Subject: Robot floor scrubber for public buildings

Hello,

We make service robots and sell them through cleaning-equipment dealers. Our customers run malls, hospitals and stations, and they can't find staff for the daily wet cleaning. We want an autonomous floor scrubber that works among the public, and expect to sell 300 a year. It is a mid-priced machine: cost matters, but reliability comes first.

It must pass an 800 mm doorway, turn back in a 1.2 m aisle and climb 1 in 12 ramps. People should notice it yet see over it, so keep it 1.0 to 1.3 m tall, with a friendly face. Without water it may weigh 160 kg at most.

We need a scrubbed path of at least 450 mm, scrubbing pressure adjustable up to 400 N on level floor, and a floor that is dry enough to walk on behind it. It carries 21 kg of clean water, travels at 0.8 m/s or more, and scrubs for five hours on a charge. Our dealers' 24 V, 45 A chargers should refill it within 2.5 hours. It takes our one-litre concentrate pouches, 86 mm wide, 46 mm thick and 320 mm long, with a 20 mm neck.

It must stop for people and for stairs, and hold on a ramp with the power off. The emergency stop follows ISO 13850. Detergent and dirty water will get everywhere underneath.

Cleaners look after it, not technicians. Whatever clogs or wears daily must come out without tools. Dealers do the rest with ordinary hand tools.

We are a sheet-metal fabricator with a small assembly team. We can pay for small moulds, but not for body-sized steel tooling.

Regards,
Head of Product

# The design

**1. What the building asks of it**

With 140 kg of machine and 21 kg of water I design for 161 kg. On a 1 in 12 ramp (4.8 degrees) gravity pulls with 161 × 9.81 × sin 4.76° = 131 N, or 8.2 Nm at each of two 250 mm wheels. I also take 500 N on the bumper and 250 N on the head, because people will lean on it.

**2. Brushes ahead, tyres on dry floor**

The order from the front is castor, brushes, squeegee, drive wheels. All the wheels then run on dry floor. A squeegee behind the wheels would be easier to reach, but the tyres would run through detergent, and its curved body, 117 mm deep, would lengthen the tail.

Two wheels driven at different speeds turn the robot about its rear axle. The bumper's ends sweep a radius of 687 mm and the rear flank about 325 mm, so it turns back in 1.01 m.

Two 254 mm disc brushes with centres 246 mm apart scrub 500 mm, and their tracks overlap by 8 mm. A single 450 mm disc would lengthen the nose by 196 mm and bring the turn to 1.20 m, with nothing to spare.

**3. Pressing the brushes without lifting the nose**

The deck hangs on parallel links 130 mm long, so the discs stay level. A 750 N actuator presses it through two 6.1 N/mm springs, which take up to 380 N. With the deck's weight the brushes get 210 to 520 N over 25 mm of float.

The brushes stand 370 mm ahead of the axle, so 400 N lifts the nose with 148 Nm. With water aboard the nose bears down with an estimated 187 Nm. A solid 50 mm steel bar over the castor is part of that. The control therefore stops at 490 N, which lifts with 490 × 0.37 = 181 Nm, and lower on a climb, where the nose grows lighter.

At 400 N and a friction of 0.3, each disc needs 200 × 0.3 × 0.1 m = 6 Nm. Its motor is rated at 8 Nm.

**4. A squeegee that follows the floor**

The squeegee trails on two arms, rocks 2 degrees each way and floats by 28 mm in a slot. Small castors limit how far the blades fold. The rear blade spans 594 mm, so it overlaps the wet track by 47 mm a side. In turns tighter than 750 mm radius it no longer covers the track, and the water valve shuts. It must shut so far ahead of the turn that no water is left for people to slip on; tests must show how far. A second actuator lifts it before reversing.

**5. Wheels, brakes and shafts**

Each gear motor gives 20 Nm continuously and 40 Nm at peak. At 40 Nm the wheel key presses on its hub with 4,000 N / (2.5 × 30 mm) = 53 MPa. The shaft has its own two 6204 bearings, so the gearhead carries little of the wheel's load. A 2 Nm spring brake before the 30:1 gear holds 60 Nm at the wheel, before losses.

Two rollers behind the axle, 16 mm off the floor, catch a backward tip at 7 degrees.

**6. Frame and tanks from the sheet-metal shop**

The chassis is folded from 4 mm steel. Two 3 mm uprights carry a shelf for the tanks and a yoke for the neck. The tanks are folded and welded from 2 mm stainless steel with 3 mm roofs; moulded plastic tanks would need large tools. The recovery tank holds 25.4 litres to the brim, which leaves about 65 mm above one fill.

The battery sits low, with its middle just ahead of the axle, and slides out at the rear.

**7. A shell that comes apart by hand**

Body-sized injection moulds are ruled out, so the large shells are vacuum formed from ABS, 3 mm thick, and trimmed by router. A one-piece body would hide everything that needs care. I split it into cowl, sides, chest, back and head:
- two wing screws and one plug free the cowl, for the brushes;
- three wing screws and one plug free a side;
- two tommy screws and three plugs free the chest, for fuses and boards.

Sonar bezels are the exception: 13 a robot make 3,900 a year, enough for a small mould.

**8. Seeing people and stairs, and stopping**

A lidar looks out through a slot above the cowl. A depth camera, 14 twin sonars and four cliff sensors cover the rest. The front cliff beams meet the floor 280 mm ahead of the castor. Stopping from 1 m/s in that distance takes 1² / (2 × 0.28) = 1.8 m/s², or 18 Nm a wheel. Reaction time raises this, and the 40 Nm peak leaves room for it.

The latching red stop button on its yellow seat has two contacts. One drops the drive relays, the other removes the drivers' torque enable. Either lets the brakes close. The front contact strip bars forward drive only, so the robot can back away.

**9. Power, cables and hoses**

All loads at their ratings draw 59 A, behind a 63 A breaker and an 80 A fuse. The battery leads run forward along the right upright; most low-current leads to the tail run along the left. Cables to the deck are flexible and hang with slack. The cowl's sensors have potted leads and one sealed plug. A 32 mm stretch hose joins squeegee and recovery tank. The water hose passes from the pump down to a valve on the deck.

**10. Making**

- Chassis, uprights, shelf, slot liner: laser-cut steel, folded and powder coated.
- Deck, squeegee carrier, tanks, drip tray: laser-cut stainless steel, passivated after welding.
- Shafts, bearing housings, brush hubs: turned, then drilled or milled.
- Squeegee body: routed acetal. Blades: cut from rubber strip.
- Nape, camera cradle, cliff holders: printed ABS. Shoulder and head lenses: printed resin.
- Visor, light rings, tank lid: laser-cut acrylic.
- Bought: gear motors, actuators, wheels, castors, brushes, battery, turbine, pump, sensors, computer and motor drivers. The power and control boards are our own.

**11. Assembly and service**

1. Weld and coat the chassis; fit wheel bearings and wheel motors.
2. Hang the squeegee; fit wheels, lift links and castor, then the deck and the suction hose.
3. Add uprights, shelf with actuators and lidar, then tanks, pump and hoses.
4. Slide in the battery; close its bay with socket panel and drip tray.
5. Fit turbine, electronics, neck and head.
6. Hang cowl, sides, chest and back.

Daily care is by hand. Two wing screws free the squeegee and knurled nuts its blades. Magnets hold the brushes. Behind the door are the strainer, the tank lid and the debris basket. The battery needs tools.

**12. Check against the brief**

- Doorway 800 mm: met, 630 mm wide.
- Aisle 1.2 m: met, 1.01 m, with the water off.
- Height 1.0 to 1.3 m: met, 1.16 m. The face, two round displays in a black visor, is for users to judge.
- Dry mass: estimated at 140 kg, or 143 kg with the 120 Ah battery, to be weighed.
- Path 450 mm: met, 500 mm.
- Pressure 400 N on level floor: the springs give it; that the castor stays down rests on the estimated 187 Nm, to be tested.
- Dry floor: to be tested.
- Ramp: drive met, with 8.2 of 20 Nm used for gravity; holding with the power off, to be tested.
- Speed 0.8 m/s: met, 1.0 m/s; the motors' 2,500 / 30 = 83 rpm would give 1.09 m/s.
- Clean water: met. The filler's bore ends 10 mm under the tank's roof and traps air there, so 158 × 306 × 439 mm = 21.2 litres go in. A tank 15 mm lower would miss by about half a litre.
- Five hours: missed, except with a new battery at the lightest pressure. 94.5 Ah × 25.6 V / 480 W = 5.0 h. Harder scrubbing shortens it, and refills interrupt it: at its full 1 l/min the pump empties the tank in about 20 minutes. It needs a 120 Ah battery, 3 kg heavier: 108 Ah × 25.6 V / 480 W = 5.8 h, and still five hours once it has lost 13% of its capacity. Uprights, shelf and drip tray leave the bay no room to grow, so it must come in the present battery's size; whether one does must still be checked. The buyer must say at which pressure the five hours count. At 400 N the brushes take about 180 × 400 / 210 = 343 W and the robot 643 W, so even 120 Ah last only 4.3 h. Five hours would then need 140 Ah, too much to refill in 2.5 hours at 45 A.
- Charging: met with the 105 Ah battery, 94.5 Ah / 45 A = 2.1 h. The 120 Ah one takes 108 Ah / 45 A = 2.4 h at full current, and longer if the charger eases off near the end; to be timed. Both need a charger for LiFePO4 that ends at 8 × 3.65 = 29.2 V at most; the buyer must confirm that the dealers' chargers do.
- Pouch: met; its neck hangs in a 20.4 mm slot, its body in a room of at least 100 × 59 × 335 mm.
- Daily care without tools: met, apart from the door's key.
- Stopping for people: missed in reverse, with no contact strip at the rear; forward, to be tested.
- Stopping for stairs, ISO 13850: to be tested. The stop circuit's performance level, at least c, must be worked out first.
- Wet underside: to be tested. Brush motors and actuators are IP65. So are the wheel motors, brakes included: they sit behind the squeegee, but dirty water gets there too. The water valve on the deck has no such rating yet and needs one.
- Dealers' hand tools: partly met. They do for motors, battery and boards, but wheel bearings need a press, and a bonded skin is replaced with its whole side. So dealers get housing, shaft and bearings as one assembled spare, held by four screws. These hold the wheel motor too, so it must be propped before they come out.
- No body-sized steel tooling: met, the shells are vacuum formed.
- Reliability: not shown. Turbine, pump, actuators and brush motors need life figures from their makers, then an endurance run.
- Cost: not costed; parts and labour must be priced, and the buyer must name a target.

Two weak spots stay open. Near 490 N the nose has only 187 − 181 = 6 Nm to spare, on an estimate: the castor's load must be weighed, and the control's limit lowered towards 400 N if it falls short. Tight turns without water leave floor unwashed; the buyer must say whether that will do. No contact strip at the rear I don't accept: a reversing robot could pin someone. The back needs one that bars reverse drive, and the drivers an input for it. Their safety plugs have no pin free, so larger plugs, the power board's side of them and a lead that parts when the back comes off have to be worked out.

The model that follows has no rear strip, 120 Ah battery or IP65 water valve yet. All three hold up its release.

design.py (build123d, millimetres) builds the pieces and their assembly, and ends with product, the parts list, where each made piece names the folder of its shop programs. Its other words: bodies: what moves as one, the first standing still; joins: how the copies of a body hold; joints: a tree, each at 0 in the pose drawn; stops: copies that meet at the end of a range; loops: pins that close a linkage; rolls: how it runs on the floor; springs: their two ends; order: each copy with the way it comes from, and how far; show: about six seconds of the product at work; along: threaded on before the wire is fixed; bends: pressed aside as the other moves; carries: the load of its use; yearly: how many are made in a year; spec: the ratings, loads, sizes and flows of such a product; drives: what moves each axis; tools: tool points with their payload; harnesses: wires and cables with their ends, holds and runs, cut to length. Part 1 of 5:

FILE: design.py
"""Autonomous floor scrubber: two driven wheels, two disc brushes, a squeegee, and a formed shell with an oval head.

The robot faces -y, its left is +x, and the wheel covers' middles lie over y = 0.
"""
import functools
import math

from build123d import *


# ---------------------------------------------------------------- sizes: the skin
LENGTH, WIDTH, HEIGHT = 830, 630, 1160
WALL = 3  # all formed shells
BOND, LAP = 0.1, 12  # glue line, and how far bonded shells overlap
SLOT_TOP, SLOT_Y = 286, -237  # the lidar slot's upper edge and its ends
SEAM_Y, SEAM_LEAN = 206, 4  # the seam round the back: y at the floor, and its forward lean
SIDE_Y, SIDE_Z = range(-300, 221, 65), range(0, 901, 75)
SIDE_X = [  # half the body's width: a row for each SIDE_Z, a column for each SIDE_Y
    (116, 207, 260, 281, 290, 295, 298, 295, 281),
    (117, 212, 271, 288, 295, 301, 306, 305, 290),
    (117, 215, 277, 290, 295, 301, 307, 311, 296),
    (117, 215, 277, 290, 295, 301, 307, 311, 296),
    (118, 209, 268, 288, 295, 301, 306, 306, 290),
    (121, 197, 248, 277, 292, 299, 299, 289, 270),
    (125, 186, 228, 255, 274, 285, 282, 266, 244),
    (128, 181, 216, 241, 259, 268, 265, 246, 220),
    (131, 179, 211, 234, 250, 258, 253, 233, 204),
    (135, 179, 209, 231, 247, 254, 248, 227, 197),
    (141, 182, 211, 232, 247, 253, 246, 225, 194),
    (148, 187, 215, 235, 248, 253, 246, 225, 194),
    (155, 193, 220, 239, 251, 255, 247, 226, 195)]
CHEST = [  # from the foot over the shoulder: y, z of the middle, then x, y, z of the edge
    (-318, 240, 98, -302, 240), (-319, 345, 101, -303, 345), (-318, 450, 107, -301, 450), (-311, 555, 117, -291, 553),
    (-294, 655, 130, -270, 650), (-260, 742, 146, -234, 728), (-205, 816, 164, -183, 793), (-135, 877, 182, -118, 852),
    (-55, 922, 197, -44, 898), (35, 951, 202, 39, 933), (110, 962, 191, 111, 951), (185, 964, 170, 185, 959)]
BAND = [  # beside each row of CHEST: x, y, z of the band's crease, then y, z of its seam with the side
    (140, -286, 240, -281, 240), (145, -284, 345, -277, 345), (152, -278, 450, -267, 449), (162, -265, 551, -249, 547),
    (176, -242, 643, -221, 636), (194, -207, 714, -187, 700), (214, -161, 771, -144, 753), (233, -102, 822, -89, 799),
    (247, -32, 864, -22, 833), (252, 46, 899, 52, 857), (242, 114, 921, 118, 868), (220, 186, 935, 188, 872)]
SIDE_FOOT = [(-206, 212), (-204, 137), (-182, 135), (-138, 98), (-84, 52), (-74, 28), (95, 28), (160, 52)]  # y, z round the cowl and under the wheel
SHOULDER_LIGHT = [(-112, 822), (-76, 799), (-30, 798), (50, 814), (160, 836)]  # y, z of its lower edge
SIDE_TURN, SIDE_RISE, CHEST_RISE = 22, 15, 33.3  # sides, bands and chest are trimmed from so far forward and above
BACK_Y, BACK_FOOT = 240, 80  # the back's flat and its lower edge
BACK_ROWS = [(-0.08, -0.15), (0.2, 0.3), (0.48, 0.64), (0.76, 0.88), (1, 1)]  # share of inset, share of depth
BACK_INSET = (0.2, 24, 76)  # share of the width, at the foot, at the top
COWL_FOOT, COWL_EDGE, COWL_TOP, COWL_REAR, COWL_R = 30, 208, 238, -212, 14
COWL_LOW = [(0, -521), (190, -521), (250, -460), (281, -295), (276, COWL_REAR)]  # plan at the foot
COWL_LEAN = [9, 9, 8.5, 8.5]  # of each wall
COWL_BEVEL = [40, 42, 50, 52]  # of the facet above it
PLATFORM = [(0, -462), (118, -462), (148, -425), (156, COWL_REAR)]  # plan of the raised field on the cowl
PLATFORM_H, PLATFORM_LEAN = 9, 62
HEAD = [(176, -200), (190, -193), (200, -180), (220, -134), (238, -70), (244, -10), (232, 55), (192, 114), (112, 156), (0, 172)]  # half width, y
HEAD_HALF, HEAD_SEAM, HEAD_NOD, FACE_Y = 89, 0.4, 3, -197
HEAD_AT = Pos(0, 0, HEIGHT - HEAD_HALF - HEAD_SEAM) * Rot(HEAD_NOD, 0, 0)
CROWN_AT = HEAD_AT * Pos(0, 0, HEAD_SEAM)
VISOR, VISOR_T = (181, 65), 2  # half axes
EYE_X, EYE_D = 81, 48
HEAD_LIGHT_Y, HEAD_LIGHT, HEAD_LIGHT_TURN = 5, (170, 15), 8
NECK_Y, NECK_FOOT, NECK_TOP, NECK_R = 35, 904, 1040, (95, 63)
NECK_GAP, NECK_TAPE = 3.5, 5  # the chest squeezes a sponge tape against the collar
NAPE_X, NAPE_Y, NAPE_T, NAPE_LEG = 84, (67, 138), 7, 14  # the chest is open behind the neck, so that it comes off under the head; the nape fills the gap
COVER_Z, RING_D, COVER_D, COVER_TOE, COVER_DOME, RING_T = 213, 311, 292, 5.5, 1800, 6
COVER_X, RECESS, RECESS_DRAFT, BRIM_R = 300, 1 + WALL + RING_T + 2 * BOND, 50, 3  # ring and cover lie on the floor of a dish that is formed in the side
INSET_W, INSET_GAP, INSET_ENDS = 38, 0.2, (-32, 140)  # the upright field in the wheel cover, from the cover's middle
SONAR, SONAR_DEEP, SONAR_EYE, SONAR_PITCH = (56, 28), 8, 16, 27
SONAR_FLANGE = (64, 38)  # bonded behind the shell
CHEST_SONAR_Z, FLANK_SONAR, COWL_SONAR_Z, COWL_SONAR_X = 539, (0, 625), 180, 72
BROW_Z, BROW, BROW_R = 854, (76, 104, 40), 8  # the flared recess of the sonar that looks up: width above and below, height
BROW_EYE = SONAR_EYE + 0.5  # its printed holes take both eyes, though their pitch strays by 0.2
CAMERA_Z, CAMERA_RIM, CAMERA_PANE, CAMERA = 610, (92, 29), (82, 19), (90, 25, 25)
HEART_Z, HEART_D, HEART_DISH, HEART_R = 784, 130, 9, 41
CLIFF_Z, CLIFF_WINDOW, CUP_Z, CUP_D, CUP_FLOOR, CUP_DEEP = 138, (34, 30), 98, 30, 4, 38
CLIFF, CLIFF_SUNK, CLIFF_TILT, CLIFF_TURN = (20, 20), 12, 44, 25  # the front beams fall 30 degrees, and meet the floor 280 ahead of the castor, outside the wheels' tracks
REAR_SONAR, REAR_CLIFF = (160, 262), (160, 200)  # x, z on the back's flat; the rear beams meet the floor 400 behind the axle
RELEASE_X, RELEASE_SLOT = 62, (40, 20)  # a finger reaches the brakes' hand levers here; they end inside the back
BUMPER_L, BUMPER_Y, BUMPER_Z, BUMPER_D, RAIL_L = 430, -568, 40, 18, 380
EDGE_BREAK = 0.5  # on metal edges that a hand meets
STOP_AT, STOP_LEAN, STOP_SEAT_D, STOP_FLANGE = (-48, 176, 947), 15, 50, (68, 11)
DOOR_W, DOOR_Z, DOOR_LAP, HINGE_Z, LOCK_X = 294, (328, 868), 12, (440, 705), -108
HINGE_X, HINGE_Y, KEEPER_T = DOOR_W / 2 + 5, BACK_Y + 8, 10
POST_D, POST_HOLE, PIN, PIN_GROMMET = 20, 9, (6, 24), 10  # bonded inside the shells; hand screws in wide holes, or pins in rubber grommets, take up what a shell is off

# ---------------------------------------------------------------- sizes: the inside
HEAVY, PLATE, SHEET, THIN, TANK_T, HEAD_T = 6, 4, 3, 2, 2, 5
CHASSIS_X, CHASSIS_Z, CHASSIS_Y = 200, 180, (-486, 200)
DECK_WINDOW = (368, -388, -242)  # width, from, to
WHEEL_D, TYRE_X, TYRE_W = 250, 220, 50
AXLE_Y, AXLE_Z = 75, WHEEL_D / 2  # so far behind the centre of mass that the nose's weight holds the brushes down
SHAFT_D, FLANGE_PITCH, PILOT_D = 20, 58, 56
BEARING, BEARING_AT = (20, 47, 14), (-2, 22)  # 6204; places along the axle count from the chassis' cheek
COLLAR_AT, HUB_AT, HUB_END, KEY_AT = 36, 46, 88, (-36, 66.5)
SHAFT_START, SHAFT_END, SHAFT_TAP, CENTRE_HOLE = -60, HUB_END - 1, 18, 3
GEARHEAD, MOTOR_OFF = (90, 60), 80
GUARD_Y, GUARD_Z, GUARD_KNEE, GUARD_TAIL, GUARD_SCREW_X, STAY_W = (-70, 211), (52, 74), 100, 290, 226, 40  # a steel hoop round each tyre carries the side's skirt
CASTOR_Y, NOSE_RIB, NOSE_RIB_Y, BUMPER_STAY_X = -444, 50, -415, 126
ROLLER_D, ROLLER_W, ROLLER_AT = 50, 20, (205, 41)  # anti-tip rollers: they clear sills and a 6 degree ramp, and land at 7 degrees
CASTOR = dict(d=75, w=25, h=100, trail=30, plate=(77, 67), pitch=(61.5, 51.5), bolt=8, race=50)
SUPPORT, SUPPORT_AT, THIN_NUT = dict(d=25, w=12, h=40, trail=13, bolt=4, race=28), (150, -80), 3.2  # the squeegee's castors land when the blades have folded by 1.8
BRUSH_X, BRUSH_Y, BRUSH_D = 123, -295, 254  # the flared tufts mesh: the tracks overlap by 8 and are 500 wide
BRUSH_BACK_D, BRUSH_TOP, BRISTLE, BRUSH_HEX = 236, 52, 30, 40
DECK_Z, DECK_R, MAST_W, MOTOR_PITCH, NOZZLE_R, MAGNET_R = 70, 116, 90, 76, 64, 34
LINK, LINK_DROP, LINK_Y, LINK_Z, LINK_PLAY = 130, 8, -412, (118, 156), 0.7  # play at each bush's flange: the folded widths stray by 0.5 each, and the post is coated
MAST_Y = LINK_Y + LINK * math.cos(math.radians(LINK_DROP))
MAST_Z = [z - LINK * math.sin(math.radians(LINK_DROP)) for z in LINK_Z]
DECK_LIFT, SQUEEGEE_LIFT = [-40, 34], [-14, 31]  # at 0 bristles and blades just touch the floor
DECK_FLOAT = 25  # over its float the deck presses with 210 to 520 N, till the bristles have worn by 15
SQUEEGEE_FLOAT = 28  # it lies by weight and suction; foot and crest of a 6 degree ramp take 11 each way
SQUEEGEE_W, SQUEEGEE_Y, SQUEEGEE_R, SQUEEGEE_Z = 614, -114, 640, (15, 35, 45)  # z: rib, flange, top; it covers the wet track in turns from radius 750, and tighter ones are driven with the valve shut
SQUEEGEE_TOP_W, RIB_W, BLADE_T, STRAP_T, BLADE_ARC, BLADE_BOLT_Z = 52, 28, 3, 1.5, 27, 25
BLADE_BOLTS, BODY_SCREWS = (-25, -15, -5, 5, 15, 25), (-24, 24)  # degrees round the bow
ARM_PIVOT, BAR_AT, BAR, SQUEEGEE_ROLL = (-345, 150), (-60, 75), (20, 30, 2), 2  # y, z: the squeegee trails its pivot, and rocks about the middle of the cross bar
ARM_KNEE_Z = (115, 137)  # lower and upper edge: the dropped arms clear the lifted deck, and the lifted ones the chassis
ACTUATOR, ACTUATOR_OFF = 180, 38  # pin to pin drawn in; tube to motor
FORK, FORK_PIN, LUG_W, LUG_Z, LUG_PLAY = 30, 20, 24, 96, 0.3
SADDLE_L, SADDLE_W, SADDLE_PIN, GUIDE_PITCH, GUIDE_L, SPRING = 76, 40, 14, 50, 50, (2.5, 21, 8)  # spring: wire, mean diameter, turns
DECK_RAM, SQUEEGEE_RAM = (0, -180), (-105, -120)
BATTERY, BATTERY_Y, BATTERY_FOOT_X = (324, 236, 154), 36, 140
TOWER_X, TOWER_Y, TOWER_TOP, TOWER_LIP = 197, (-152, 172), 880, 162
SHELF_Z, YOKE_Y, YOKE_TAIL = 345, (0, 112), 140
HAND_WAY, HAND_WAY_AT = (136, 76), (-150, 234)  # in the left upright, beside the suction hose's upper cuff
TANK_Y = (-145, 165)
RECOVERY, CLEAN = (-190, 24, 395), (28, 190, 449)  # x from, x to, wall height: 25 and 21.7 litres to the brim; the clean tank takes 21.2, as air stays over its filler's bore
SUCTION_D, FEED_D, FEED_AT = 32, 8, (58, 357)
STRAINER_Z, STRAINER_PITCH, PUMP_Z, PUMP_PITCH = 475, 46, 610, 80  # tap, strainer and pump stand one over the other behind the door
PIPE_DROP, PIPE_Z, PIPE_BEND, PIPE_REACH, PIPE_TURN = 105, 720, 64, 163, 28  # the standpipe runs on under the roof to the basket
DRAIN_D, DRAIN_X, DRAIN_Y, DRAIN_Z, DRAIN_TOP = 25, (-82, 112), 216, 357.5, 815  # the bores reach down to the tanks' floors; the stowed hoses end above the water
FILLER_D, FILLER_AT, FILLER_KNEE, FILLER_L, FILLER_RISE = 48, (62, 765), 18, 52, 60  # its mouth leans out into the doorway, over the drip tray
HATCH_AT, HATCH_HOLE, HATCH_LAP, LID_T = (-115, 95), (116, 112), (5, 13), 6  # in the recovery tank's roof, 65 over one fill; the gasket lies so far outside the hole
LID_EARS, BASKET, BASKET_X, BASKET_LIP = [(-50, -79), (50, 79)], (84, 111, 59), 15, 17  # from the hatch's middle
TURBINE_AT, TURBINE_PCD, INTAKE_D = (-80, -60), 150, 56
TURBINE_TURN, TURBINE_GAP, HORN, HORN_D, SILENCER = -7, 3, (48, 27), 35, (68, 308)
LEVEL_AT, BOSS, SEAL_GAP = ((-168, -122), (70, -100)), (30, 12), 1.6
CLINCH = {4: (5.4, 7.9, 2), 5: (6.4, 8.7, 2), 6: (8.7, 11, 4)}  # self-clinching nuts by thread: hole, body, height
BULKHEAD, BULKHEAD_Z = 372, (352, 740)
ROOF_Z, ROOF_DEEP, ROOF_FALL, ROOF_WAY_D = 746, 46, 5, 22  # the bulkhead's top is folded forward over boards and computer
RAIL_Z, LIDAR_Y, LINER_Y, SOCKET_Z, SOCKET_X = 690, -258, -211, 262, 62
TRAY_X, TRAY_Y, TRAY_Z, TRAY_T, TRAY_PIPE, TRAY_PIPE_Y = 160, (158, BACK_Y - 8 - SHEET), (313, 333), 1.5, (16, 13, 204), 210
VALVE_AT = (48, -226)
DRIVER, COMPUTER = (120, 76, 34), (104, 104, 44)
POWER_BOARD, CONTROL_BOARD, BOARD_T, BOARD_LIFT = (150, 100), (190, 110), 1.6, 8
DRIVER_AT, COMPUTER_AT, POWER_AT, CONTROL_AT = ((92, 450), (-92, 450)), (-100, 680), (-84, 570), (88, 600)  # x, z on the bulkhead

BASE = (Align.CENTER, Align.CENTER, Align.MIN)
CUT = Mode.SUBTRACT
UP, DOWN, FRONT, REAR, LEFT, RIGHT = (0, 0, 1), (0, 0, -1), (0, -1, 0), (0, 1, 0), (1, 0, 0), (-1, 0, 0)


# ---------------------------------------------------------------- features that many pieces share
def sin(angle):
    return math.sin(math.radians(angle))


def cos(angle):
    return math.cos(math.radians(angle))


def tan(angle):
    return math.tan(math.radians(angle))


def pair(*points):
    """The points and their mirror images across the robot's middle."""
    return [(side * p[0], *p[1:]) for side in (1, -1) for p in points]


def whole(*points):
    """A symmetric outline from its left half."""
    return [*points, *[(-x, y) for x, y in points[::-1] if x]]


def grid(width, length, at=(0, 0)):
    return [(at[0] + i * width / 2, at[1] + j * length / 2) for i in (-1, 1) for j in (-1, 1)]


def ring(radius, count, at=(0, 0), start=0):
    return [(at[0] + radius * cos(start + k * 360 / count), at[1] + radius * sin(start + k * 360 / count)) for k in range(count)]


def aim(at, way, across=None):
    return Location(Plane(at, x_dir=across, z_dir=way))


def flipped(v):
    return Vector(-v.X, v.Y, v.Z)


def both(*places):
    """The places on the left, then the same on the right."""
    return [*places, *[aim(flipped(p.origin), flipped(p.z_dir), flipped(p.x_dir)) for p in map(Plane, places)]]


def holes(plane, points, d, reach=1500):
    with Locations(plane), Locations(*points):
        Cylinder(d / 2, 2 * reach, mode=CUT)


def rod(at, way, d, length, mode=Mode.ADD):
    with Locations(aim(at, way)):
        Cylinder(d / 2, length, align=BASE, mode=mode)


def block(xs, ys, zs, mode=Mode.ADD):
    with Locations(tuple(sum(span) / 2 for span in (xs, ys, zs))):
        Box(*(abs(b - a) for a, b in (xs, ys, zs)), mode=mode)


def outline(plane, points, radius=0):
    with BuildSketch(plane) as sketch:
        turn = sum(a[0] * b[1] - a[1] * b[0] for a, b in zip(points, [*points[1:], points[0]]))
        Polygon(*(points if turn > 0 else points[::-1]), align=None)
        if radius:
            fillet(sketch.vertices(), radius)
    return sketch.sketch


def oblong(plane, size, radius=None, at=((0, 0),)):
    """Rectangles with round corners, or with round ends if no radius is given."""
    with BuildSketch(plane) as sketch:
        with Locations(*at):
            if radius:
                RectangleRounded(*size, radius)
            else:
                SlotOverall(max(size), min(size), rotation=90 * (size[1] > size[0]))
    return sketch.sketch


def disc(place, d):
    return Face(Wire.make_circle(d / 2, Plane(place)))


def turned(*points, mode=Mode.ADD):
    """Revolves an outline of (radius, z) about z."""
    revolve(outline(Plane.XZ, points), Axis.Z, mode=mode)


def folded(plane, corners, t):
    """The section of a bent sheet from its outside corners, counter-clockwise. Inside radii are 1.25 t."""
    with BuildSketch(plane) as sketch:
        with BuildLine():
            FilletPolyline(*corners, radius=2.25 * t)
            offset(amount=t, side=Side.LEFT)
        make_face()
    return sketch.sketch


def mirrored(left):
    with BuildPart() as right:
        add(left.mirror(Plane.YZ))
    return right.part


def tube(d, bore, length):
    with BuildPart() as piece:
        turned((bore / 2, 0), (d / 2, 0), (d / 2, length), (bore / 2, length))
    return piece.part


# ---------------------------------------------------------------- the skin's surfaces
SIDE_WAY = Vector(cos(SIDE_RISE) * cos(SIDE_TURN), -cos(SIDE_RISE) * sin(SIDE_TURN), sin(SIDE_RISE))
SIDE_VIEW = Plane((0, 0, 0), x_dir=(sin(SIDE_TURN), cos(SIDE_TURN), 0), z_dir=SIDE_WAY)
CHEST_VIEW = Plane((0, 0, 0), x_dir=LEFT, z_dir=(0, -cos(CHEST_RISE), sin(CHEST_RISE)))


def seam_y(z):
    return SEAM_Y - z * tan(SEAM_LEAN)


def curve(points):
    return Edge.make_spline([Vector(p) for p in points], parameters=list(range(len(points))))


def faired(rows):
    """The rows with two more between each pair, on splines through their columns."""
    columns = [curve(column).geom_adaptor() for column in zip(*rows)]
    return [[Vector(column.Value(k / 3)) for column in columns] for k in range(3 * len(rows) - 2)]


def lofted(rows):
    return Shell.make_loft([Wire([curve(row)]) for row in faired(rows)]).face()


def walled(face, outward):
    return Solid.thicken(face, -math.copysign(WALL, face.normal_at().dot(outward)))


def meet(surface, start, way):
    """Where a line first meets a surface, and the normal that looks back along the line."""
    start, way = Vector(start), Vector(way)
    ahead = [(p, n) for p, n in surface.find_intersection_points(Axis(start, way)) if (p - start).dot(way) > 0]
    point, normal = min(ahead, key=lambda hit: (hit[0] - start).length)
    return point, normal if normal.dot(way) < 0 else -normal


def seen(view, points):
    return [tuple(view.to_local_coords(Vector(p)))[:2] for p in points]


@functools.cache
def side_face():
    return lofted([[(x, y, z) for x, y in zip(row, SIDE_Y)] for row, z in zip(SIDE_X, SIDE_Z)])


def on_side(y, z):
    return meet(side_face(), (WIDTH, y, z), RIGHT)[0]


@functools.cache
def chest_face():
    steps = [0.3 * k for k in range(-4, 5)]
    return lofted([[(x * k, y + (ye - y) * k * k, z + (ze - z) * k * k) for k in steps] for y, z, x, ye, ze in CHEST])


def on_chest(z):
    return aim(*meet(chest_face(), (0, -LENGTH, z), REAR), LEFT)


@functools.cache
def band_rows():
    return faired([(edge[2:], row[:3], on_side(*row[3:])) for edge, row in zip(CHEST, BAND)])


@functools.cache
def side_sheet():
    return walled(side_face(), SIDE_WAY)


@functools.cache
def chest_sheet():
    return walled(chest_face(), CHEST_VIEW.z_dir)


@functools.cache
def band_sheet():
    curves = [Wire([Edge.make_bezier(a + (a - b).normalized() * 12, b, b, b, b, c + (c - b).normalized() * 14)]) for a, b, c in band_rows()]
    return walled(Shell.make_loft(curves).face(), SIDE_WAY)


@functools.cache
def band_seam():
    return seen(SIDE_VIEW, [c for a, b, c in band_rows()])


def beyond(points, corners, shift=(0, 0)):
    """The field between a seam and far corners, as the side is trimmed."""
    with BuildSketch(SIDE_VIEW) as field:
        with BuildLine():
            seam = Spline(*[(u + shift[0], v + shift[1]) for u, v in points])
            Polyline(seam @ 1, *corners, seam @ 0)
        make_face()
    return field.sketch_local


@functools.cache
def side_outline(light=False):
    """The trim line of the side, or of the shoulder light that completes it."""
    rear = seen(SIDE_VIEW, [on_side(seam_y(z) - 2.5, z) for z in range(BACK_FOOT, 891, 45)])
    foot = seen(SIDE_VIEW, [on_side(*p) for p in [(-296, SLOT_TOP), (SLOT_Y, SLOT_TOP), (SLOT_Y, COWL_TOP + 4), *SIDE_FOOT]])
    lower = seen(SIDE_VIEW, [on_side(*p) for p in SHOULDER_LIGHT])
    band, lamp = beyond(band_seam(), [(400, 1000), (-400, 1000), (-400, 100)]), beyond(lower, [(400, 1000), (-100, 1000)], (0, BOND * light))
    with BuildSketch(SIDE_VIEW) as sketch:
        with BuildLine():
            Spline(*rear)
            FilletPolyline(rear[-1], (-300, 850), *foot, rear[0], radius=5)
        make_face()
        add(band, mode=CUT)
        add(lamp, mode=Mode.INTERSECT if light else CUT)
    return sketch.sketch.face()


@functools.cache
def band_outline():
    rows, inner = band_rows(), []
    for k, (a, b, c) in enumerate(rows):
        along = rows[min(k + 1, len(rows) - 1)][0] - rows[max(k - 1, 0)][0]
        inner.append(a + (b - a).normalized() * (2.2 if a.Y < 80 else 3.5) - (b - a).cross(along).normalized() * WALL)
    end = [p + (q - p) * ((seam_y(p.Z) - 3.5 - p.Y) / (q.Y - p.Y)) for p, q in zip(*rows[-4:-2])]
    start = [p + (q - p) * ((SLOT_TOP - p.Z) / (q.Z - p.Z)) for p, q in zip(*rows[1:3])]
    ends = seen(SIDE_VIEW, [start[0] * 2 - start[2], start[2] * 2 - start[0], end[2] * 1.3 - end[1] * 0.3, end[1], end[0] * 1.3 - end[1] * 0.3])
    band, chest = beyond(band_seam(), [(100, 1100), (-400, 1000), (-400, 150)], (-BOND, BOND)), beyond(seen(SIDE_VIEW, inner), [(200, 1200), (-500, 1200), (-500, 150)])
    with BuildSketch(SIDE_VIEW) as sketch:
        Polygon(*ends, (-350, 900), align=None)
        add(band, mode=Mode.INTERSECT)
        add(chest, mode=CUT)
    return sketch.sketch.face()


@functools.cache
def neck_rim(gap):
    """Points round the collar on the chest's inside, from the front by the left to the rear."""
    inside, points = Shell(chest_sheet().faces()), []
    for angle in range(-90, 91, 15):
        point = Vector(0, 0, 940)
        for _ in range(3):
            radius = NECK_R[0] + (NECK_R[1] - NECK_R[0]) * (point.Z - NECK_FOOT) / (NECK_TOP - NECK_FOOT) + gap
            point = meet(inside, (radius * cos(angle), NECK_Y + radius * sin(angle), TOWER_TOP), UP)[0]
        points.append(point)
    return points


@functools.cache
def chest_outline():
    edge = seen(CHEST_VIEW, [row[0] for row in band_rows()])
    foot = seen(CHEST_VIEW, [meet(chest_face(), (x, -LENGTH, SLOT_TOP + 1), REAR)[0] for x in (-110, 0, 110)])
    rear = seen(CHEST_VIEW, [meet(chest_face(), (x, seam_y(960) - 4.5, HEIGHT), DOWN)[0] for x in (210, 0, -210)])
    rim = neck_rim(NECK_GAP)[:8]
    neck = seen(CHEST_VIEW, [*map(flipped, rim[:0:-1]), *rim])
    nape = seen(CHEST_VIEW, pair((NAPE_X, BACK_Y, NECK_TOP)))
    with BuildSketch(CHEST_VIEW) as sketch:
        with BuildLine():
            left, right = Spline(*edge), Spline(*[(-u, v) for u, v in edge])
            Line(left @ 1, right @ 1)
            Line(right @ 0, left @ 0)
        make_face()
        for arc, reach in ((foot, -150), (rear, 150)):
            with BuildLine():
                ThreePointArc(*arc)
                Polyline(arc[2], (arc[2][0], arc[2][1] + reach), (arc[0][0], arc[0][1] + reach), arc[0])
            make_face(mode=CUT)
        with BuildLine():
            Spline(*neck)
            Polyline(neck[-1], *nape, neck[0])
        make_face(mode=CUT)
    return sketch.sketch.face()


def seam_frame(k, column, face, outward):
    """The plane across the band's edge at its k-th row: x away from the band, y out of the skin."""
    rows = band_rows()
    point, along = rows[k][column], rows[k + 1][column] - rows[k - 1][column]
    out = face.normal_at(point) * math.copysign(1, face.normal_at(point).dot(outward))
    away = along.cross(out) * math.copysign(1, along.cross(out).dot(point - rows[k][1]))
    return Plane(point, x_dir=away, z_dir=away.cross(out))


@functools.cache
def backing_rows():
    """Rows across the seam between band and side, a glue line behind both."""
    band, side, rows = Shell(band_sheet().faces()), Shell(side_sheet().faces()), []
    for k in range(1, len(band_rows()) - 2):
        frame = seam_frame(k, 2, side_face(), SIDE_WAY)
        glue = frame.y_dir * BOND * (1.5 if frame.origin.Z > 420 else 3.5)  # thicker at the foot, where the seam has a crease
        rows.append([meet(side if step > 0 else band, frame.from_local_coords((step * LAP / 2, -20)), frame.y_dir)[0] - glue for step in range(-3, 4)])
    return rows


def backing_outline():
    near, far = (seen(SIDE_VIEW, [row[k] for row in backing_rows()[1:-1]]) for k in (1, -2))
    with BuildSketch(SIDE_VIEW) as sketch:
        with BuildLine():
            Spline(*near)
            Spline(*far)
            Line(near[0], far[0])
            Line(near[-1], far[-1])
        make_face()
    return sketch.sketch.face()


def cowl_wall(k):
    """The plane of the cowl's k-th wall from the front, with its origin in the middle of its foot."""
    a, b = (Vector(*p, COWL_FOOT) for p in COWL_LOW[k:k + 2])
    return leaning(a, b, COWL_LEAN[k])


def leaning(a, b, lean):
    along = (b - a).normalized()
    return Plane((a + b) / 2, x_dir=along, z_dir=along.cross(Vector(UP)) * cos(lean) + Vector(UP) * sin(lean))


def on_cowl(k, z, along=0):
    return Location(cowl_wall(k)) * Pos(along, (z - COWL_FOOT) / cos(COWL_LEAN[k]))


def faceted(planes, top, radius, inset):
    """A symmetric body under flat facets, with all edges rounded."""
    core = Solid.make_box(800, 600, top - radius + 40, Plane((-400, COWL_REAR - 580, -40)))
    for place in both(*map(Location, planes)):
        core = core.split(Plane(place).offset(-radius), Keep.BOTTOM)
    return core.clean().offset_3d(None, radius - inset)


@functools.cache
def cowl_body(inset=0):
    walls = [cowl_wall(k) for k in range(len(COWL_LEAN))]
    edges = [Plane(on_cowl(k, COWL_EDGE)) for k in range(len(walls))]
    bevels = [leaning(p.origin - p.x_dir, p.origin + p.x_dir, lean) for p, lean in zip(edges, COWL_BEVEL)]
    slopes = [leaning(Vector(*a, COWL_TOP), Vector(*b, COWL_TOP), PLATFORM_LEAN) for a, b in zip(PLATFORM, PLATFORM[1:])]
    platform = faceted(slopes, COWL_TOP + PLATFORM_H, COWL_R, inset).split(Plane.XY.offset(COWL_TOP - inset - 2))
    end = Plane((0, COWL_REAR + 10 + inset, 0), z_dir=FRONT)
    return faceted(walls + bevels, COWL_TOP, COWL_R, inset).split(end).fuse(platform.split(end))


def back_y(z, depth):
    return seam_y(z) + (BACK_Y - seam_y(z)) * depth


def cushion(sections):
    return Solid.make_loft([Wire([Edge.make_spline(points, periodic=True, parameters=list(range(len(points) + 1)))]) for points in sections])


@functools.cache
def back_body():
    """A cushion that starts with the body's section at the seam and ends in the flat for the door."""
    (a, b, c), (d, e, f) = band_rows()[-3:-1]
    edge, crease = (p + (q - p) * ((seam_y(p.Z) - p.Y) / (q.Y - p.Y)) for p, q in ((a, d), (b, e)))
    crown = [meet(chest_face(), (x, seam_y(960), HEIGHT), DOWN)[0] for x in (130, 65, 0)]
    flank = [on_side(seam_y(z), z) for z in (BACK_FOOT + 30, *range(BACK_FOOT + 70, 871, 72))]
    half = [(x, BACK_FOOT) for x in (0, 90, 170, 225, 265)] + [(p.X, p.Z) for p in (*flank, crease - Vector(2, 0, 3), edge, *crown)]
    top, sections = half[-1][1], []
    for share, depth in BACK_ROWS:
        low, high = BACK_FOOT + BACK_INSET[1] * share, top - BACK_INSET[2] * share * (0.25 + 0.75 * abs(share))
        points = [(x * (1 - BACK_INSET[0] * share), low + (high - low) * (z - BACK_FOOT) / (top - BACK_FOOT)) for x, z in whole(*half)]
        sections.append([Vector(x, back_y(z, depth), z) for x, z in points])
    return cushion(sections)


@functools.cache
def back_room():
    face, around = back_body().faces().filter_by(GeomType.BSPLINE)[0], 328
    rows = [[face.position_at(j / around, k / 12) - face.normal_at(j / around, k / 12) * WALL for j in range(around)] for k in range(13)]
    rows[0] = [Vector(p.X, back_y(p.Z, BACK_ROWS[0][1]) - WALL / 2, p.Z) for p in rows[0]]
    rows[-1] = [q + (p - q) * ((BACK_Y - WALL - q.Y) / (p.Y - q.Y)) for p, q in zip(*rows[-2:])]
    return cushion(rows)


@functools.cache
def head_body(side, inset=0):
    """The upper (1) or lower (-1) half of the head: its plan turned about y and flattened."""
    plan = Edge.make_spline([Vector(p) for p in HEAD], tangents=[Vector(cos(22), sin(22)), Vector(RIGHT)], scale=False)
    wide = max(x for x, y in HEAD)
    points = [plan @ (k / 24) + Vector(UP).cross(plan % (k / 24)) * inset for k in (0, 0.5, *range(1, 24))] + [Vector(0, HEAD[-1][1] - inset)]
    points[0] -= (plan % 0) * 4 * inset
    with BuildPart() as body:
        with BuildSketch():
            with BuildLine():
                Spline(*points, tangents=[plan % 0, Vector(RIGHT)], tangent_scalars=(1, 1))
                Polyline(points[-1], (0, points[0].Y), points[0])
            make_face()
        revolve(axis=Axis((0, 0, 0), (0, -side, 0)), revolution_arc=180)
        if inset:  # the forming tool's front has draft
            split(bisect_by=Plane((0, points[0].Y + 0.2, 0), z_dir=(0, cos(1), -side * sin(1))))
    flat = (HEAD_HALF - inset) / (wide - inset)
    return body.part.transform_geometry(Matrix([[1, 0, 0, 0], [0, 1, 0, 0], [0, 0, flat, 0], [0, 0, 0, 1]])).solid()


def neck_body(inset=0):
    with BuildPart() as body:
        slope = (NECK_R[0] - NECK_R[1]) / (NECK_TOP - NECK_FOOT)
        top = NECK_TOP - NECK_FOOT - inset
        turned((0, -15), (NECK_R[0] + 15 * slope - inset, -15), (NECK_R[0] - top * slope - inset, top), (0, top))
        fillet(body.edges().filter_by(GeomType.CIRCLE).sort_by(Axis.Z)[-1], 9 - inset)
    return body.part


def wheel_dish(under=0):
    """The hollow in the side that takes light ring and wheel cover, or the same so far under its skin."""
    floor, high = RING_D / 2 + 0.5 + under * tan(45 - RECESS_DRAFT / 2), RECESS + under + 5
    return COVER_AT * Solid.make_cone(floor, floor + high * tan(RECESS_DRAFT), high, Plane.XY.offset(-RECESS - under))


def flanged_in(shell, place):
    """The place of a sonar's bezel when its flange lies against the inside of a curved shell."""
    surface, (long, wide), out = Shell(shell.faces()), SONAR_FLANGE, Plane(place).z_dir
    rim = [(place * Pos(x, y, -5 * WALL)).position for end in pair(((long - wide) / 2, 0)) for x, y in ring(wide / 2, 8, end)]
    return place * Pos(0, 0, min((meet(surface, p, out)[0] - p).length for p in rim) - 4 * WALL)


def dome_sheet():
    """The wheel cover's crown, with its rim 1 under the brim of the side's dish."""
    centre = -1 - math.sqrt(COVER_DOME ** 2 - (COVER_D / 2) ** 2)
    steps = range(-180, 181, 60)
    return walled(lofted([[(x, y, centre + math.sqrt(COVER_DOME ** 2 - x * x - y * y)) for x in steps] for y in steps]), Vector(UP))


# ---------------------------------------------------------------- places on the skin
BODY_MIDDLE = (0, 0, HEIGHT / 2)
COVER_AT = aim((COVER_X, 0, COVER_Z), (cos(COVER_TOE), -sin(COVER_TOE), 0), UP)
COVER_CROWN = COVER_DOME - math.sqrt(COVER_DOME ** 2 - (COVER_D / 2) ** 2) - 1
INSET_TOP = COVER_CROWN - WALL - 0.35
flank, flank_out = meet(side_face(), (WIDTH, *FLANK_SONAR), RIGHT)
FLANK_AT = flanged_in(side_sheet(), aim(flank, flank_out, flank_out.cross(Vector(UP))))
BROW_AT = on_chest(BROW_Z) * Pos(0, 0, -0.5)
CAMERA_AT, HEART_AT = on_chest(CAMERA_Z), on_chest(HEART_Z) * Pos(0, 0, -4)
BODY_SONARS = [flanged_in(chest_sheet(), on_chest(CHEST_SONAR_Z))] + both(FLANK_AT, COVER_AT * Pos(2, 0, INSET_TOP - 0.3))
COWL_SONARS = both(on_cowl(0, COWL_SONAR_Z, COWL_SONAR_X - COWL_LOW[1][0] / 2), on_cowl(1, COWL_SONAR_Z, 3), on_cowl(2, COWL_SONAR_Z, 40))
REAR_SONARS = both(aim((REAR_SONAR[0], BACK_Y, REAR_SONAR[1]), REAR, LEFT))
CLIFF_HOLDERS = both(on_cowl(1, CLIFF_Z, -10) * Rot(0, 0, -90)) + both(aim((REAR_CLIFF[0], BACK_Y, REAR_CLIFF[1]), REAR, DOWN))  # their x points down the wall
CLIFF_SEAT = Pos(3, -2) * Rot(0, 0, -CLIFF_TURN) * aim((0, 0, 0), (sin(CLIFF_TILT), 0, cos(CLIFF_TILT)), REAR) * Pos(0, 0, -CLIFF_SUNK)
CLIFFS = [place for holder in CLIFF_HOLDERS[::2] for place in both(holder * CLIFF_SEAT)]
corner = Plane(on_cowl(1, CUP_Z))
CUPS = both(aim(corner.origin, corner.x_dir.cross(Vector(UP)), UP))
HEAD_LIGHT_VIEW = Plane((max(x for x, y in HEAD), HEAD_LIGHT_Y, 0), x_dir=(-sin(HEAD_LIGHT_TURN), cos(HEAD_LIGHT_TURN), 0), z_dir=(cos(HEAD_LIGHT_TURN), sin(HEAD_LIGHT_TURN), 0))
BUMPER_SCREWS = [on_cowl(0, 46, x - COWL_LOW[1][0] / 2) for x in (-160, -70, 70, 160)]
BUMPER_LEAD, BUMPER_LEAD_D = both(on_cowl(1, 46, -20))[1], 8
COWL_SCREWS, BACK_SCREWS = pair((170, -226)), pair((170, 375), (170, 755))
HINGE_BOLTS = [(HINGE_X + 16, z + dz) for z in HINGE_Z for dz in (-12, 12)]
DOOR_BOLTS = [(HINGE_X - 26, z) for x, z in HINGE_BOLTS]
LOCK_Z = sum(DOOR_Z) / 2
HEAD_FRAME_Z = NECK_TOP + HEAD_T
HEAD_POSTS, CHIN_POSTS, CHEST_POSTS, CHEST_PEGS = pair((180, -95)), pair((80, -110), (118, 50)), pair((130, 112)), pair((70, -272))
SIDE_POSTS = {"front": (-166, 292), "rear": (168, 292), "top": (134, 819)}  # the top one's wing screw turns 4 over the clean tank's roof
SIDE_PINS, NAPE_SCREWS = [SIDE_POSTS["front"], SIDE_POSTS["rear"]], pair((67, NAPE_Y[1] - NAPE_LEG / 2))
STOP_PLACE = Pos(STOP_AT) * Rot(-STOP_LEAN, 0, 0)


def window(face, reach=20):
    extrude(face, reach, both=True, mode=CUT)


def oval_window(place, sizes=SONAR):
    return oblong(Plane(place), [size + 2 * BOND for size in sizes]).face()


def brow_outline(plane, more=0):
    above, below, high = BROW
    with BuildSketch(plane) as sketch:
        add(outline(Plane.XY, whole((below / 2, -high / 2), (above / 2, high / 2)), BROW_R))
        if more:
            offset(amount=more)
    return sketch.sketch.face()


def cliff_window(place):
    return oblong(Plane(place), [size + 2 * BOND for size in CLIFF_WINDOW], 4 + BOND).face()


# ---------------------------------------------------------------- shells
def side_windows():
    return [disc(COVER_AT * Pos(0, 0, -RECESS), RING_D - 2 * LAP), oval_window(FLANK_AT)]


@functools.cache
def make_left_side():
    sheet, trim, hollow = side_sheet(), side_outline(), wheel_dish()
    dish = wheel_dish(WALL) - Solid.extrude(Pos(-WALL / 2, 0) * side_face(), (60, 0, 0))
    with BuildPart() as side:
        add(sheet)
        extrude(trim, HEIGHT, dir=SIDE_WAY, mode=Mode.INTERSECT)
        add(dish)
        add(hollow, mode=CUT)
        for k, radius in ((-1, BRIM_R + WALL), (0, BRIM_R)):
            fillet(side.faces().filter_by(GeomType.CONE).sort_by(Axis.X)[k].edges().filter_by(GeomType.BSPLINE), radius)
        for face in side_windows():
            window(face)
    return side.part


def make_right_side():
    return mirrored(make_left_side())


@functools.cache
def make_left_shoulder_lens():
    sheet, trim = side_sheet(), side_outline(light=True)
    with BuildPart() as lens:
        add(sheet)
        extrude(trim, HEIGHT, dir=SIDE_WAY, mode=Mode.INTERSECT)
    return lens.part


def make_right_shoulder_lens():
    return mirrored(make_left_shoulder_lens())


@functools.cache
def make_left_band():
    sheet, trim = band_sheet(), band_outline()
    with BuildPart() as band:
        add(sheet)
        extrude(trim, HEIGHT, dir=SIDE_WAY, mode=Mode.INTERSECT)
    return band.part


def make_right_band():
    return mirrored(make_left_band())


@functools.cache
def make_left_backing_strip():
    sheet, trim = walled(Shell.make_loft([Wire([curve(row)]) for row in backing_rows()]).face(), SIDE_WAY), backing_outline()
    with BuildPart() as strip:
        add(sheet)
        extrude(trim, HEIGHT, dir=SIDE_WAY, mode=Mode.INTERSECT)
    return strip.part


def make_right_backing_strip():
    return mirrored(make_left_backing_strip())


@functools.cache
def make_left_gutter_seal():
    """Its foot sticks under the band and its lip presses under the chest; what passes the seam runs down between them onto the cowl."""
    sections = []
    for k in range(2, len(band_rows()) - 2):
        frame = seam_frame(k, 0, chest_face(), CHEST_VIEW.z_dir)
        crease = frame.to_local_coords(band_rows()[k][1])
        fall = math.degrees(math.atan(crease.Y / crease.X))
        foot = [Vector(x, y - WALL).rotate(Axis.Z, fall) for x, y in ((-7, -5.5), (-18, -2), (-18, 0.1), (-8, 0.1), (-6, -3.5))]
        lip = [Vector(x, y - WALL) for x, y in ((5, -3.5), (8, 0.4), (10.5, 0.4), (6, -5.5))]
        sections.append(Face(Wire.make_polygon([frame.from_local_coords(p) for p in foot + lip])))
    with BuildPart() as seal:
        loft(sections)
    return seal.part


def make_right_gutter_seal():
    return mirrored(make_left_gutter_seal())


def make_neck_seal():
    rim, slope, sections = neck_rim(NECK_TAPE / 2 - BOND), (NECK_R[0] - NECK_R[1]) / (NECK_TOP - NECK_FOOT), []
    for point in (*rim[::-1], *map(flipped, rim[1:-1]), rim[-1] + Vector(RIGHT) * 0.3):  # its ends are glued together at the rear
        out = Vector(point.X, point.Y - NECK_Y).normalized()
        corners = [point + (out * u + (Vector(UP) - out * slope) * v) * NECK_TAPE / 2 for u, v in ((-1, -1), (1, -1), (1, 1), (-1, 1))]
        sections.append(Face(Wire.make_polygon(corners)))
    with BuildPart() as seal:
        loft(sections)
    return seal.part


def make_nape():
    """It stands on the yoke; the chest's edges lie on its ledges."""
    skin, collar = chest_face(), Pos(0, NECK_Y, NECK_FOOT) * neck_body(-NECK_GAP)
    with BuildPart() as under:
        extrude(Pos(0, 0, -NAPE_T) * skin, 100, dir=(0, 0.3, -1))
        for x, y in NAPE_SCREWS:
            block((x - NAPE_LEG / 2, x + NAPE_LEG / 2), (y - NAPE_LEG / 2, BACK_Y), (0, HEIGHT), CUT)
    with BuildPart() as ledges:
        extrude(Pos(0, 0, -WALL - 0.3) * skin, 40, dir=CHEST_VIEW.z_dir)
        block((0.6 - NAPE_X, NAPE_X - 0.6), (-LENGTH, LENGTH), (0, HEIGHT), CUT)
    with BuildPart() as nape:
        block((-NAPE_X - LAP, NAPE_X + LAP), NAPE_Y, (TOWER_TOP + PLATE, 965))
        extrude(skin, 40, dir=CHEST_VIEW.z_dir, mode=CUT)
        for room in (under.part, ledges.part, collar):
            add(room, mode=CUT)
        holes(Plane.XY.offset(TOWER_TOP + PLATE), NAPE_SCREWS, *POST_BORES["insert"][0])
    return nape.part


def neck_hole(front, rear):
    """The round hole where the neck's cone passes a shell at these two heights."""
    near, far = (NECK_R[0] + (NECK_R[1] - NECK_R[0]) * (z - NECK_FOOT) / (NECK_TOP - NECK_FOOT) + 2 for z in (front, rear))
    return disc(Pos(0, NECK_Y + (far - near) / 2, (front + rear) / 2), near + far)


def chest_windows():
    return [disc(HEART_AT, HEART_D + 2 * BOND), brow_outline(Plane(BROW_AT), BOND), oval_window(CAMERA_AT, CAMERA_RIM), oval_window(BODY_SONARS[0])]


def make_chest():
    sheet, trim = chest_sheet(), chest_outline()
    with BuildPart() as chest:
        add(sheet)
        extrude(trim, HEIGHT, dir=CHEST_VIEW.z_dir, mode=Mode.INTERSECT)
        for face in chest_windows():
            window(face)
    return chest.part


BACK_SEAM = Plane((0, SEAM_Y, 0), x_dir=LEFT, z_dir=(0, cos(SEAM_LEAN), sin(SEAM_LEAN)))
BACK_FLAT = Plane.XZ.offset(-BACK_Y)


def back_windows():
    hatch = oblong(BACK_FLAT, (DOOR_W - 2 * DOOR_LAP, DOOR_Z[1] - DOOR_Z[0] - 2 * DOOR_LAP), 20, [(0, LOCK_Z)])
    return [hatch.face(), oblong(BACK_FLAT, (2 * SOCKET_X + 70, 70), 14, [(0, SOCKET_Z)]).face(), *oblong(BACK_FLAT, RELEASE_SLOT, at=pair((RELEASE_X, AXLE_Z))).faces(),
            *map(oval_window, REAR_SONARS), *map(cliff_window, CLIFF_HOLDERS[2:])]


def make_back():
    outer, inner = back_body(), back_room()
    with BuildPart() as back:
        add(outer)
        split(bisect_by=BACK_SEAM)
        add(inner, mode=CUT)
        for face in back_windows():
            window(face)
        holes(STOP_PLACE, [(0, 0)], STOP_SEAT_D, 20)
        holes(BACK_FLAT, BACK_SCREWS, 5.5, 10)
        holes(BACK_FLAT, HINGE_BOLTS, 4.1, 10)
    return back.part


def make_door():
    with BuildPart() as door:
        extrude(oblong(BACK_FLAT, (DOOR_W, DOOR_Z[1] - DOOR_Z[0]), 30, [(0, LOCK_Z)]), -WALL)
        window(oblong(BACK_FLAT, (140, 6), at=[(0, DOOR_Z[1] - 24 - 11 * k) for k in range(4)]))  # for warm air
        holes(BACK_FLAT, [(EXHAUST_END.X, EXHAUST_END.Z)], HORN_D + 12)  # the turbine's damp air leaves here
        holes(BACK_FLAT, DOOR_BOLTS, 4.1)
        with BuildSketch(BACK_FLAT), Locations((LOCK_X, LOCK_Z)):  # cam lock 19 with two flats
            Circle(CAM_LOCK_D / 2 + 0.15)
            Rectangle(CAM_LOCK_HEAD, CAM_LOCK_FLAT + 0.3, mode=Mode.INTERSECT)
        extrude(amount=-WALL, mode=CUT)
    return door.part


def make_lock_keeper():
    with BuildPart() as keeper:
        extrude(oblong(Plane.XY, (24, 50), 4), KEEPER_T)
    return keeper.part


def cowl_windows():
    slots = oblong(Plane.XY.offset(COWL_TOP), (7.5, 26), at=[(x, y + 8) for x, y in COWL_SCREWS])  # open to the rear: they slide under two screws' heads
    notch = oblong(Plane(BUMPER_LEAD), (BUMPER_LEAD_D, BUMPER_LEAD_D + 18), at=[(0, 9)])  # the contact strip's lead is laid in from below
    return [*map(oval_window, COWL_SONARS), *map(cliff_window, CLIFF_HOLDERS[:2]), *slots.faces(), notch.face()]

def make_cowl():
    outer, inner = cowl_body(), cowl_body(WALL)
    with BuildPart() as cowl:
        add(outer)
        block((-WIDTH, WIDTH), (-LENGTH, COWL_REAR), (COWL_FOOT, SLOT_TOP), Mode.INTERSECT)
        add(inner, mode=CUT)
        for face in cowl_windows():
            window(face, 8)
        for places, d in ((CUPS, CUP_D), (BUMPER_SCREWS, 5.5), ([BUMPER_LEAD], BUMPER_LEAD_D)):
            for place in places:
                holes(place, [(0, 0)], d, 8)
    return cowl.part


@functools.cache
def head_shell(side):
    outer, inner = head_body(side), head_body(side, WALL)
    with BuildPart() as shell:
        add(outer)
        add(inner, mode=CUT)
        split(bisect_by=Plane((0, FACE_Y, 0), z_dir=REAR))
    return shell.part


def make_head_top():
    return head_shell(1)


def head_light_outline(gap=0):
    return oblong(HEAD_LIGHT_VIEW, (HEAD_LIGHT[0] + 2 * gap, 2 * HEAD_LIGHT[1] + 2 * gap)).face()


def head_windows():
    light = head_light_outline(BOND)
    return [HEAD_AT.inverse() * neck_hole(977, 1004).rotate(Axis((0, NECK_Y, 990), LEFT), 8), light, light.mirror(Plane.YZ)]


def make_head_bottom():
    shell = head_shell(-1)
    with BuildPart() as bottom:
        add(shell)
        for face in head_windows():
            window(face, 45)
        holes(HEAD_AT.inverse(), HEAD_POSTS, 12)  # for the key
    return bottom.part


@functools.cache
def make_left_head_lens():
    shell = head_shell(-1)
    with BuildPart() as lens:
        add(shell)
        extrude(head_light_outline(), 45, both=True, mode=Mode.INTERSECT)
    return lens.part


def make_right_head_lens():
    return mirrored(make_left_head_lens())


def make_visor():
    with BuildPart() as visor:
        with BuildSketch():
            Ellipse(*VISOR)
        extrude(amount=VISOR_T)
        holes(Plane.XY, pair((EYE_X, 0)), EYE_D + 2 * BOND)  # the displays' potted faces lie flush in the black pane
    return visor.part


NECK_BOLTS, NECK_BORE = ring(30, 4, start=45), 44


def make_neck_collar():
    outer, inner = neck_body(), neck_body(WALL)
    with BuildPart() as collar:
        add(outer)
        add(inner, mode=CUT)
        split(bisect_by=Plane.XY)
        holes(Plane.XY, NECK_BOLTS, 5.5)
        holes(Plane.XY, [(0, 0)], NECK_BORE)
    return collar.part


def inset_outline(gap=0):
    low, high = INSET_ENDS[0] - gap, INSET_ENDS[1] + gap
    with BuildSketch() as sketch:
        with Locations(((low + high) / 2, 0)):
            Rectangle(high - low, INSET_W + 2 * gap)
        fillet(sketch.vertices().group_by(Axis.X)[0], INSET_W / 2 - 1 + gap)
        fillet(sketch.vertices().group_by(Axis.X)[-1], 5 + gap)
    return sketch.sketch.face()


def make_wheel_cover():
    sheet = dome_sheet()
    with BuildPart() as cover:
        add(sheet)
        Cylinder(COVER_D / 2 - BOND, 40, mode=Mode.INTERSECT)
        window(inset_outline(INSET_GAP))
    return cover.part


def inset_plate(gap=0):
    """It laps behind the cover's slot; its top lies in a notch of the light ring, which sets the cover upright."""
    lapped = inset_outline(LAP + gap)
    with BuildSketch() as sketch:
        add(lapped)
        split(bisect_by=Plane.YZ.offset(INSET_ENDS[1] + 2 + gap), keep=Keep.BOTTOM)
    return sketch.sketch.face()


def make_cover_inset():
    plate = inset_plate()
    with BuildPart() as inset:
        with BuildSketch(Plane.XZ), Locations((0, INSET_TOP - COVER_DOME)):
            Circle(COVER_DOME)
            Circle(COVER_DOME - WALL, mode=CUT)
        extrude(amount=INSET_W, both=True)
        extrude(plate, 20, both=True, mode=Mode.INTERSECT)
        window(oval_window(Pos(2, 0)))
    return inset.part


def make_light_ring():
    notch = inset_plate(0.3)
    with BuildPart() as piece:
        Cylinder(RING_D / 2, RING_T, align=BASE)
        holes(Plane.XY, [(0, 0)], COVER_D - 2 * LAP)
        window(notch)
    return piece.part


# ---------------------------------------------------------------- fittings in the skin
def sonar_mouth():
    with BuildPart() as mouth:
        loft([oblong(Plane.XY.offset(z), [size - less for size in SONAR]) for z, less in ((0, 3), (-SONAR_DEEP + 2, 5))])
    return mouth.part


def sonar_cup():
    inside = Plane.XY.offset(-WALL - BOND)
    with BuildPart() as cup:
        extrude(oblong(inside, SONAR), WALL + BOND, taper=0.6)
        extrude(oblong(inside, SONAR), WALL + BOND - SONAR_DEEP, taper=0.6)
        extrude(oblong(inside, SONAR_FLANGE), -2, taper=0.6)
    return cup.part


def make_sonar_bezel():
    cup, mouth = sonar_cup(), sonar_mouth()
    with BuildPart() as bezel:
        add(cup)
        add(mouth, mode=CUT)
        holes(Plane.XY, pair((SONAR_PITCH / 2, 0)), SONAR_EYE + 0.2)
    return bezel.part


def make_brow_bezel():
    """A scoop round the sonar, with its rim flush in the chest's crown."""
    rim, mouth = brow_outline(Plane.XY.offset(1)), brow_outline(Plane.XY.offset(1), -0.5)
    skin = BROW_AT.inverse() * chest_face()
    with BuildPart() as bezel:
        extrude(rim, -SONAR_DEEP - 1)
        loft([mouth, oblong(Plane.XY.offset(2 - SONAR_DEEP), (SONAR[0] + 8, SONAR[1]), BROW_R).face()], mode=CUT)
        extrude(skin, 5, dir=UP, mode=CUT)
        holes(Plane.XY, pair((SONAR_PITCH / 2, 0)), BROW_EYE)
    return bezel.part


def make_left_cliff_holder():
    """It fills its window from inside, up to its flange, and aims the sensor at the floor."""
    seat, inside = Plane(CLIFF_SEAT), Plane.XY.offset(-WALL - BOND)
    with BuildPart() as holder:
        extrude(oblong(seat.offset(-6), [size + 6 for size in CLIFF], 3), 30)
        split(bisect_by=inside, keep=Keep.BOTTOM)
        extrude(oblong(inside, [size + 10 for size in CLIFF_WINDOW], 5), -3)
        extrude(oblong(inside, CLIFF_WINDOW, 4), WALL + BOND)
        extrude(oblong(seat, [size + 2 * BOND for size in CLIFF], 2), -20, mode=CUT)
        extrude(oblong(seat, [size - 5 for size in CLIFF], 2), 30, mode=CUT)
    return holder.part


def make_right_cliff_holder():
    return mirrored(make_left_cliff_holder())


CAMERA_NOSE = 12


def make_camera_cradle():
    wide, high, deep = CAMERA
    with BuildPart() as cradle:
        extrude(oblong(Plane.XY, CAMERA_RIM), -CAMERA_NOSE)
        block((-wide / 2 - 1, wide / 2 + 1), (-high / 2 - 3.3, high / 2), (-CAMERA_NOSE + 3, -CAMERA_NOSE - deep - 3.5))
        block((-wide, wide), (-high / 2 - 0.3, high), (-CAMERA_NOSE, -CAMERA_NOSE - deep - 0.5), CUT)
        extrude(oblong(Plane.XY, [size + 2 * BOND for size in CAMERA_PANE]), -5, mode=CUT)
        chamfer(cradle.faces().sort_by(Axis.Z)[-1].inner_wires()[0].edges(), 2.5)
        extrude(oblong(Plane.XY, [size - 4 for size in CAMERA_PANE]), -CAMERA_NOSE, mode=CUT)
        holes(Plane.XY.offset(-CAMERA_NOSE - deep), pair((22.5, 0)), 3.4, 6)
    return cradle.part


def make_camera_pane():
    with BuildPart() as pane:
        extrude(oblong(Plane.XY, CAMERA_PANE), VISOR_T)
    return pane.part


def make_button_bezel():
    """Its raised floor takes a hard push on the button's edge."""
    rim, floor = HEART_D / 2, -HEART_DISH
    with BuildPart() as bezel:
        turned((11.15, floor), (14, floor), (16, floor + 0.8), (rim - 10, floor + 0.8), (rim - 2, 0), (rim, 0), (rim, floor - 3), (rim - 1, floor - 4), (11.15, floor - 4))  # 22.3 hole, IEC 60947-5-1
    return bezel.part


HEART_H, HEART_BEVEL, HEART_RIM_R, HEART_GROOVE = 9, 6, 31, (3, 1.5)  # the groove inside the raised rim: width, depth


def heart_groove():
    with BuildSketch(Plane.XY.offset(HEART_H)) as groove:
        RegularPolygon(HEART_RIM_R, 6)
        fillet(groove.vertices(), HEART_GROOVE[0] + 1)
        offset(amount=-HEART_GROOVE[0], mode=CUT)
    return groove.sketch.face()


def make_chest_button():
    groove = heart_groove()
    with BuildPart() as button:
        with BuildSketch():
            RegularPolygon(HEART_R, 6)
        extrude(amount=HEART_H)
        chamfer(button.edges().group_by(Axis.Z)[-1], HEART_BEVEL)
        extrude(groove, HEART_GROOVE[1], dir=DOWN, mode=CUT)
    return button.part


def make_stop_seat():
    """Its flange lies on the back's curve, and takes the blow on the button."""
    rim, (flange, top), skin = STOP_SEAT_D / 2 - 0.3, STOP_FLANGE, Pos(0, 0, 1.5 * BOND) * STOP_PLACE.inverse() * back_body()
    with BuildPart() as seat:
        turned((0, -4), (flange / 2, -4), (flange / 2, top - 1), (flange / 2 - 1, top), (0, top))
        add(skin, mode=CUT)
        turned((0, -4), (rim - 1, -4), (rim, -3), (rim, top), (0, top))
        turned((0, -4), (11.15, -4), (11.15, 0), (rim - 6, 0), (rim - 3, top), (0, top), mode=CUT)  # 22.3 hole, IEC 60947-5-1
    return seat.part


def make_screw_cup():
    rim = CUP_D / 2 - BOND
    with BuildPart() as cup:
        turned((2.75, -CUP_FLOOR), (9, -CUP_FLOOR), (rim - 1.5, 0), (rim, 0), (rim, 1 - CUP_DEEP), (rim - 1, -CUP_DEEP), (2.75, -CUP_DEEP))
    return cup.part


def rail_section():
    wall = lambda z: COWL_LOW[0][1] + (z - COWL_FOOT) * tan(COWL_LEAN[0])
    nose, low = BUMPER_Y + BUMPER_D / 2 + 8, COWL_FOOT + EDGE_BREAK
    return [(wall(COWL_FOOT) - EDGE_BREAK, COWL_FOOT), (wall(low), low), (wall(62), 62), (wall(62) - 9, 62), (wall(62) - 13, 52),
            (nose + EDGE_BREAK, 50), (nose, 50 - EDGE_BREAK), (nose, low), (nose + EDGE_BREAK, COWL_FOOT)]


def make_bumper_rail():
    with BuildPart() as rail:
        extrude(outline(Plane.YZ, rail_section()), RAIL_L / 2, both=True)
        for place in BUMPER_SCREWS:
            holes(place, [(0, 0)], 5, 11)
            holes(place, [(0, 0)], 4.2, 14)
    return rail.part


POSTS = {  # the shell that a post is bonded to, its foot on the frame, and the way it stands
    **{name: (side_sheet, (TOWER_X + 2 * ((y, z) in SIDE_PINS), y, z), LEFT) for name, (y, z) in SIDE_POSTS.items()},
    "chest": (chest_sheet, (*CHEST_POSTS[0], TOWER_TOP + PLATE), UP),
    "peg": (chest_sheet, (CHEST_PEGS[0][0], CHEST_PEGS[0][1] + POST_D / 2, SHELF_Z + POST_D / 2), FRONT),
    "crown": (lambda: CROWN_AT * head_shell(1), (*HEAD_POSTS[0], HEAD_FRAME_Z), UP),
    "chin": (lambda: HEAD_AT * head_shell(-1), (*CHIN_POSTS[0], NECK_TOP), DOWN),
    "jaw": (lambda: HEAD_AT * head_shell(-1), (*CHIN_POSTS[1], NECK_TOP), DOWN)}


@functools.cache
def post_fit(name):
    """A post's place, length and mitre: its slanted end lies against the inside of its shell."""
    shell, foot, way = POSTS[name]
    surface, way = Shell(shell().faces().filter_by(GeomType.PLANE, reverse=True)), Vector(way)
    normal = meet(surface, foot, way)[1]
    if name == "peg":  # its cross hole stands upright
        normal.Z = 0
    place = aim(foot, way, normal - way * normal.dot(way))
    mitre = round(normal.get_angle(-way), 1)
    rim = [((place * Pos(x, y)).position, x) for x, y in [(0, 0), *ring(POST_D / 2, 8)]]
    length = min((meet(surface, p, way)[0] - p).length - x * tan(mitre) for p, x in rim)
    return place, round(length - BOND * (name != "front"), 1), mitre  # the front post's rim touches the hollow side, and glue fills the middle


POST_BORES = {"thread": [(5, 15), (4.2, 18)], "insert": [(7, 15)], "pin": [(PIN[0] - 0.1, PIN[1] / 2)], "peg": []}  # diameter, depth


def post(name, fixing="thread"):
    place, length, mitre = post_fit(name)
    with BuildPart() as piece:
        Cylinder(POST_D / 2, length + POST_D, align=BASE)
        split(bisect_by=Plane((0, 0, length), z_dir=(sin(mitre), 0, -cos(mitre))))
        for d, deep in POST_BORES[fixing]:
            rod((0, 0, 0), UP, d, deep, CUT)
            if fixing != "thread":  # the drill's point
                turned((0, deep), (d / 2, deep), (0, deep + 0.3 * d), mode=CUT)
        if fixing == "peg":
            holes(Plane.XZ, [(0, POST_D / 2)], PIN[0] - 0.1)
    return piece.part
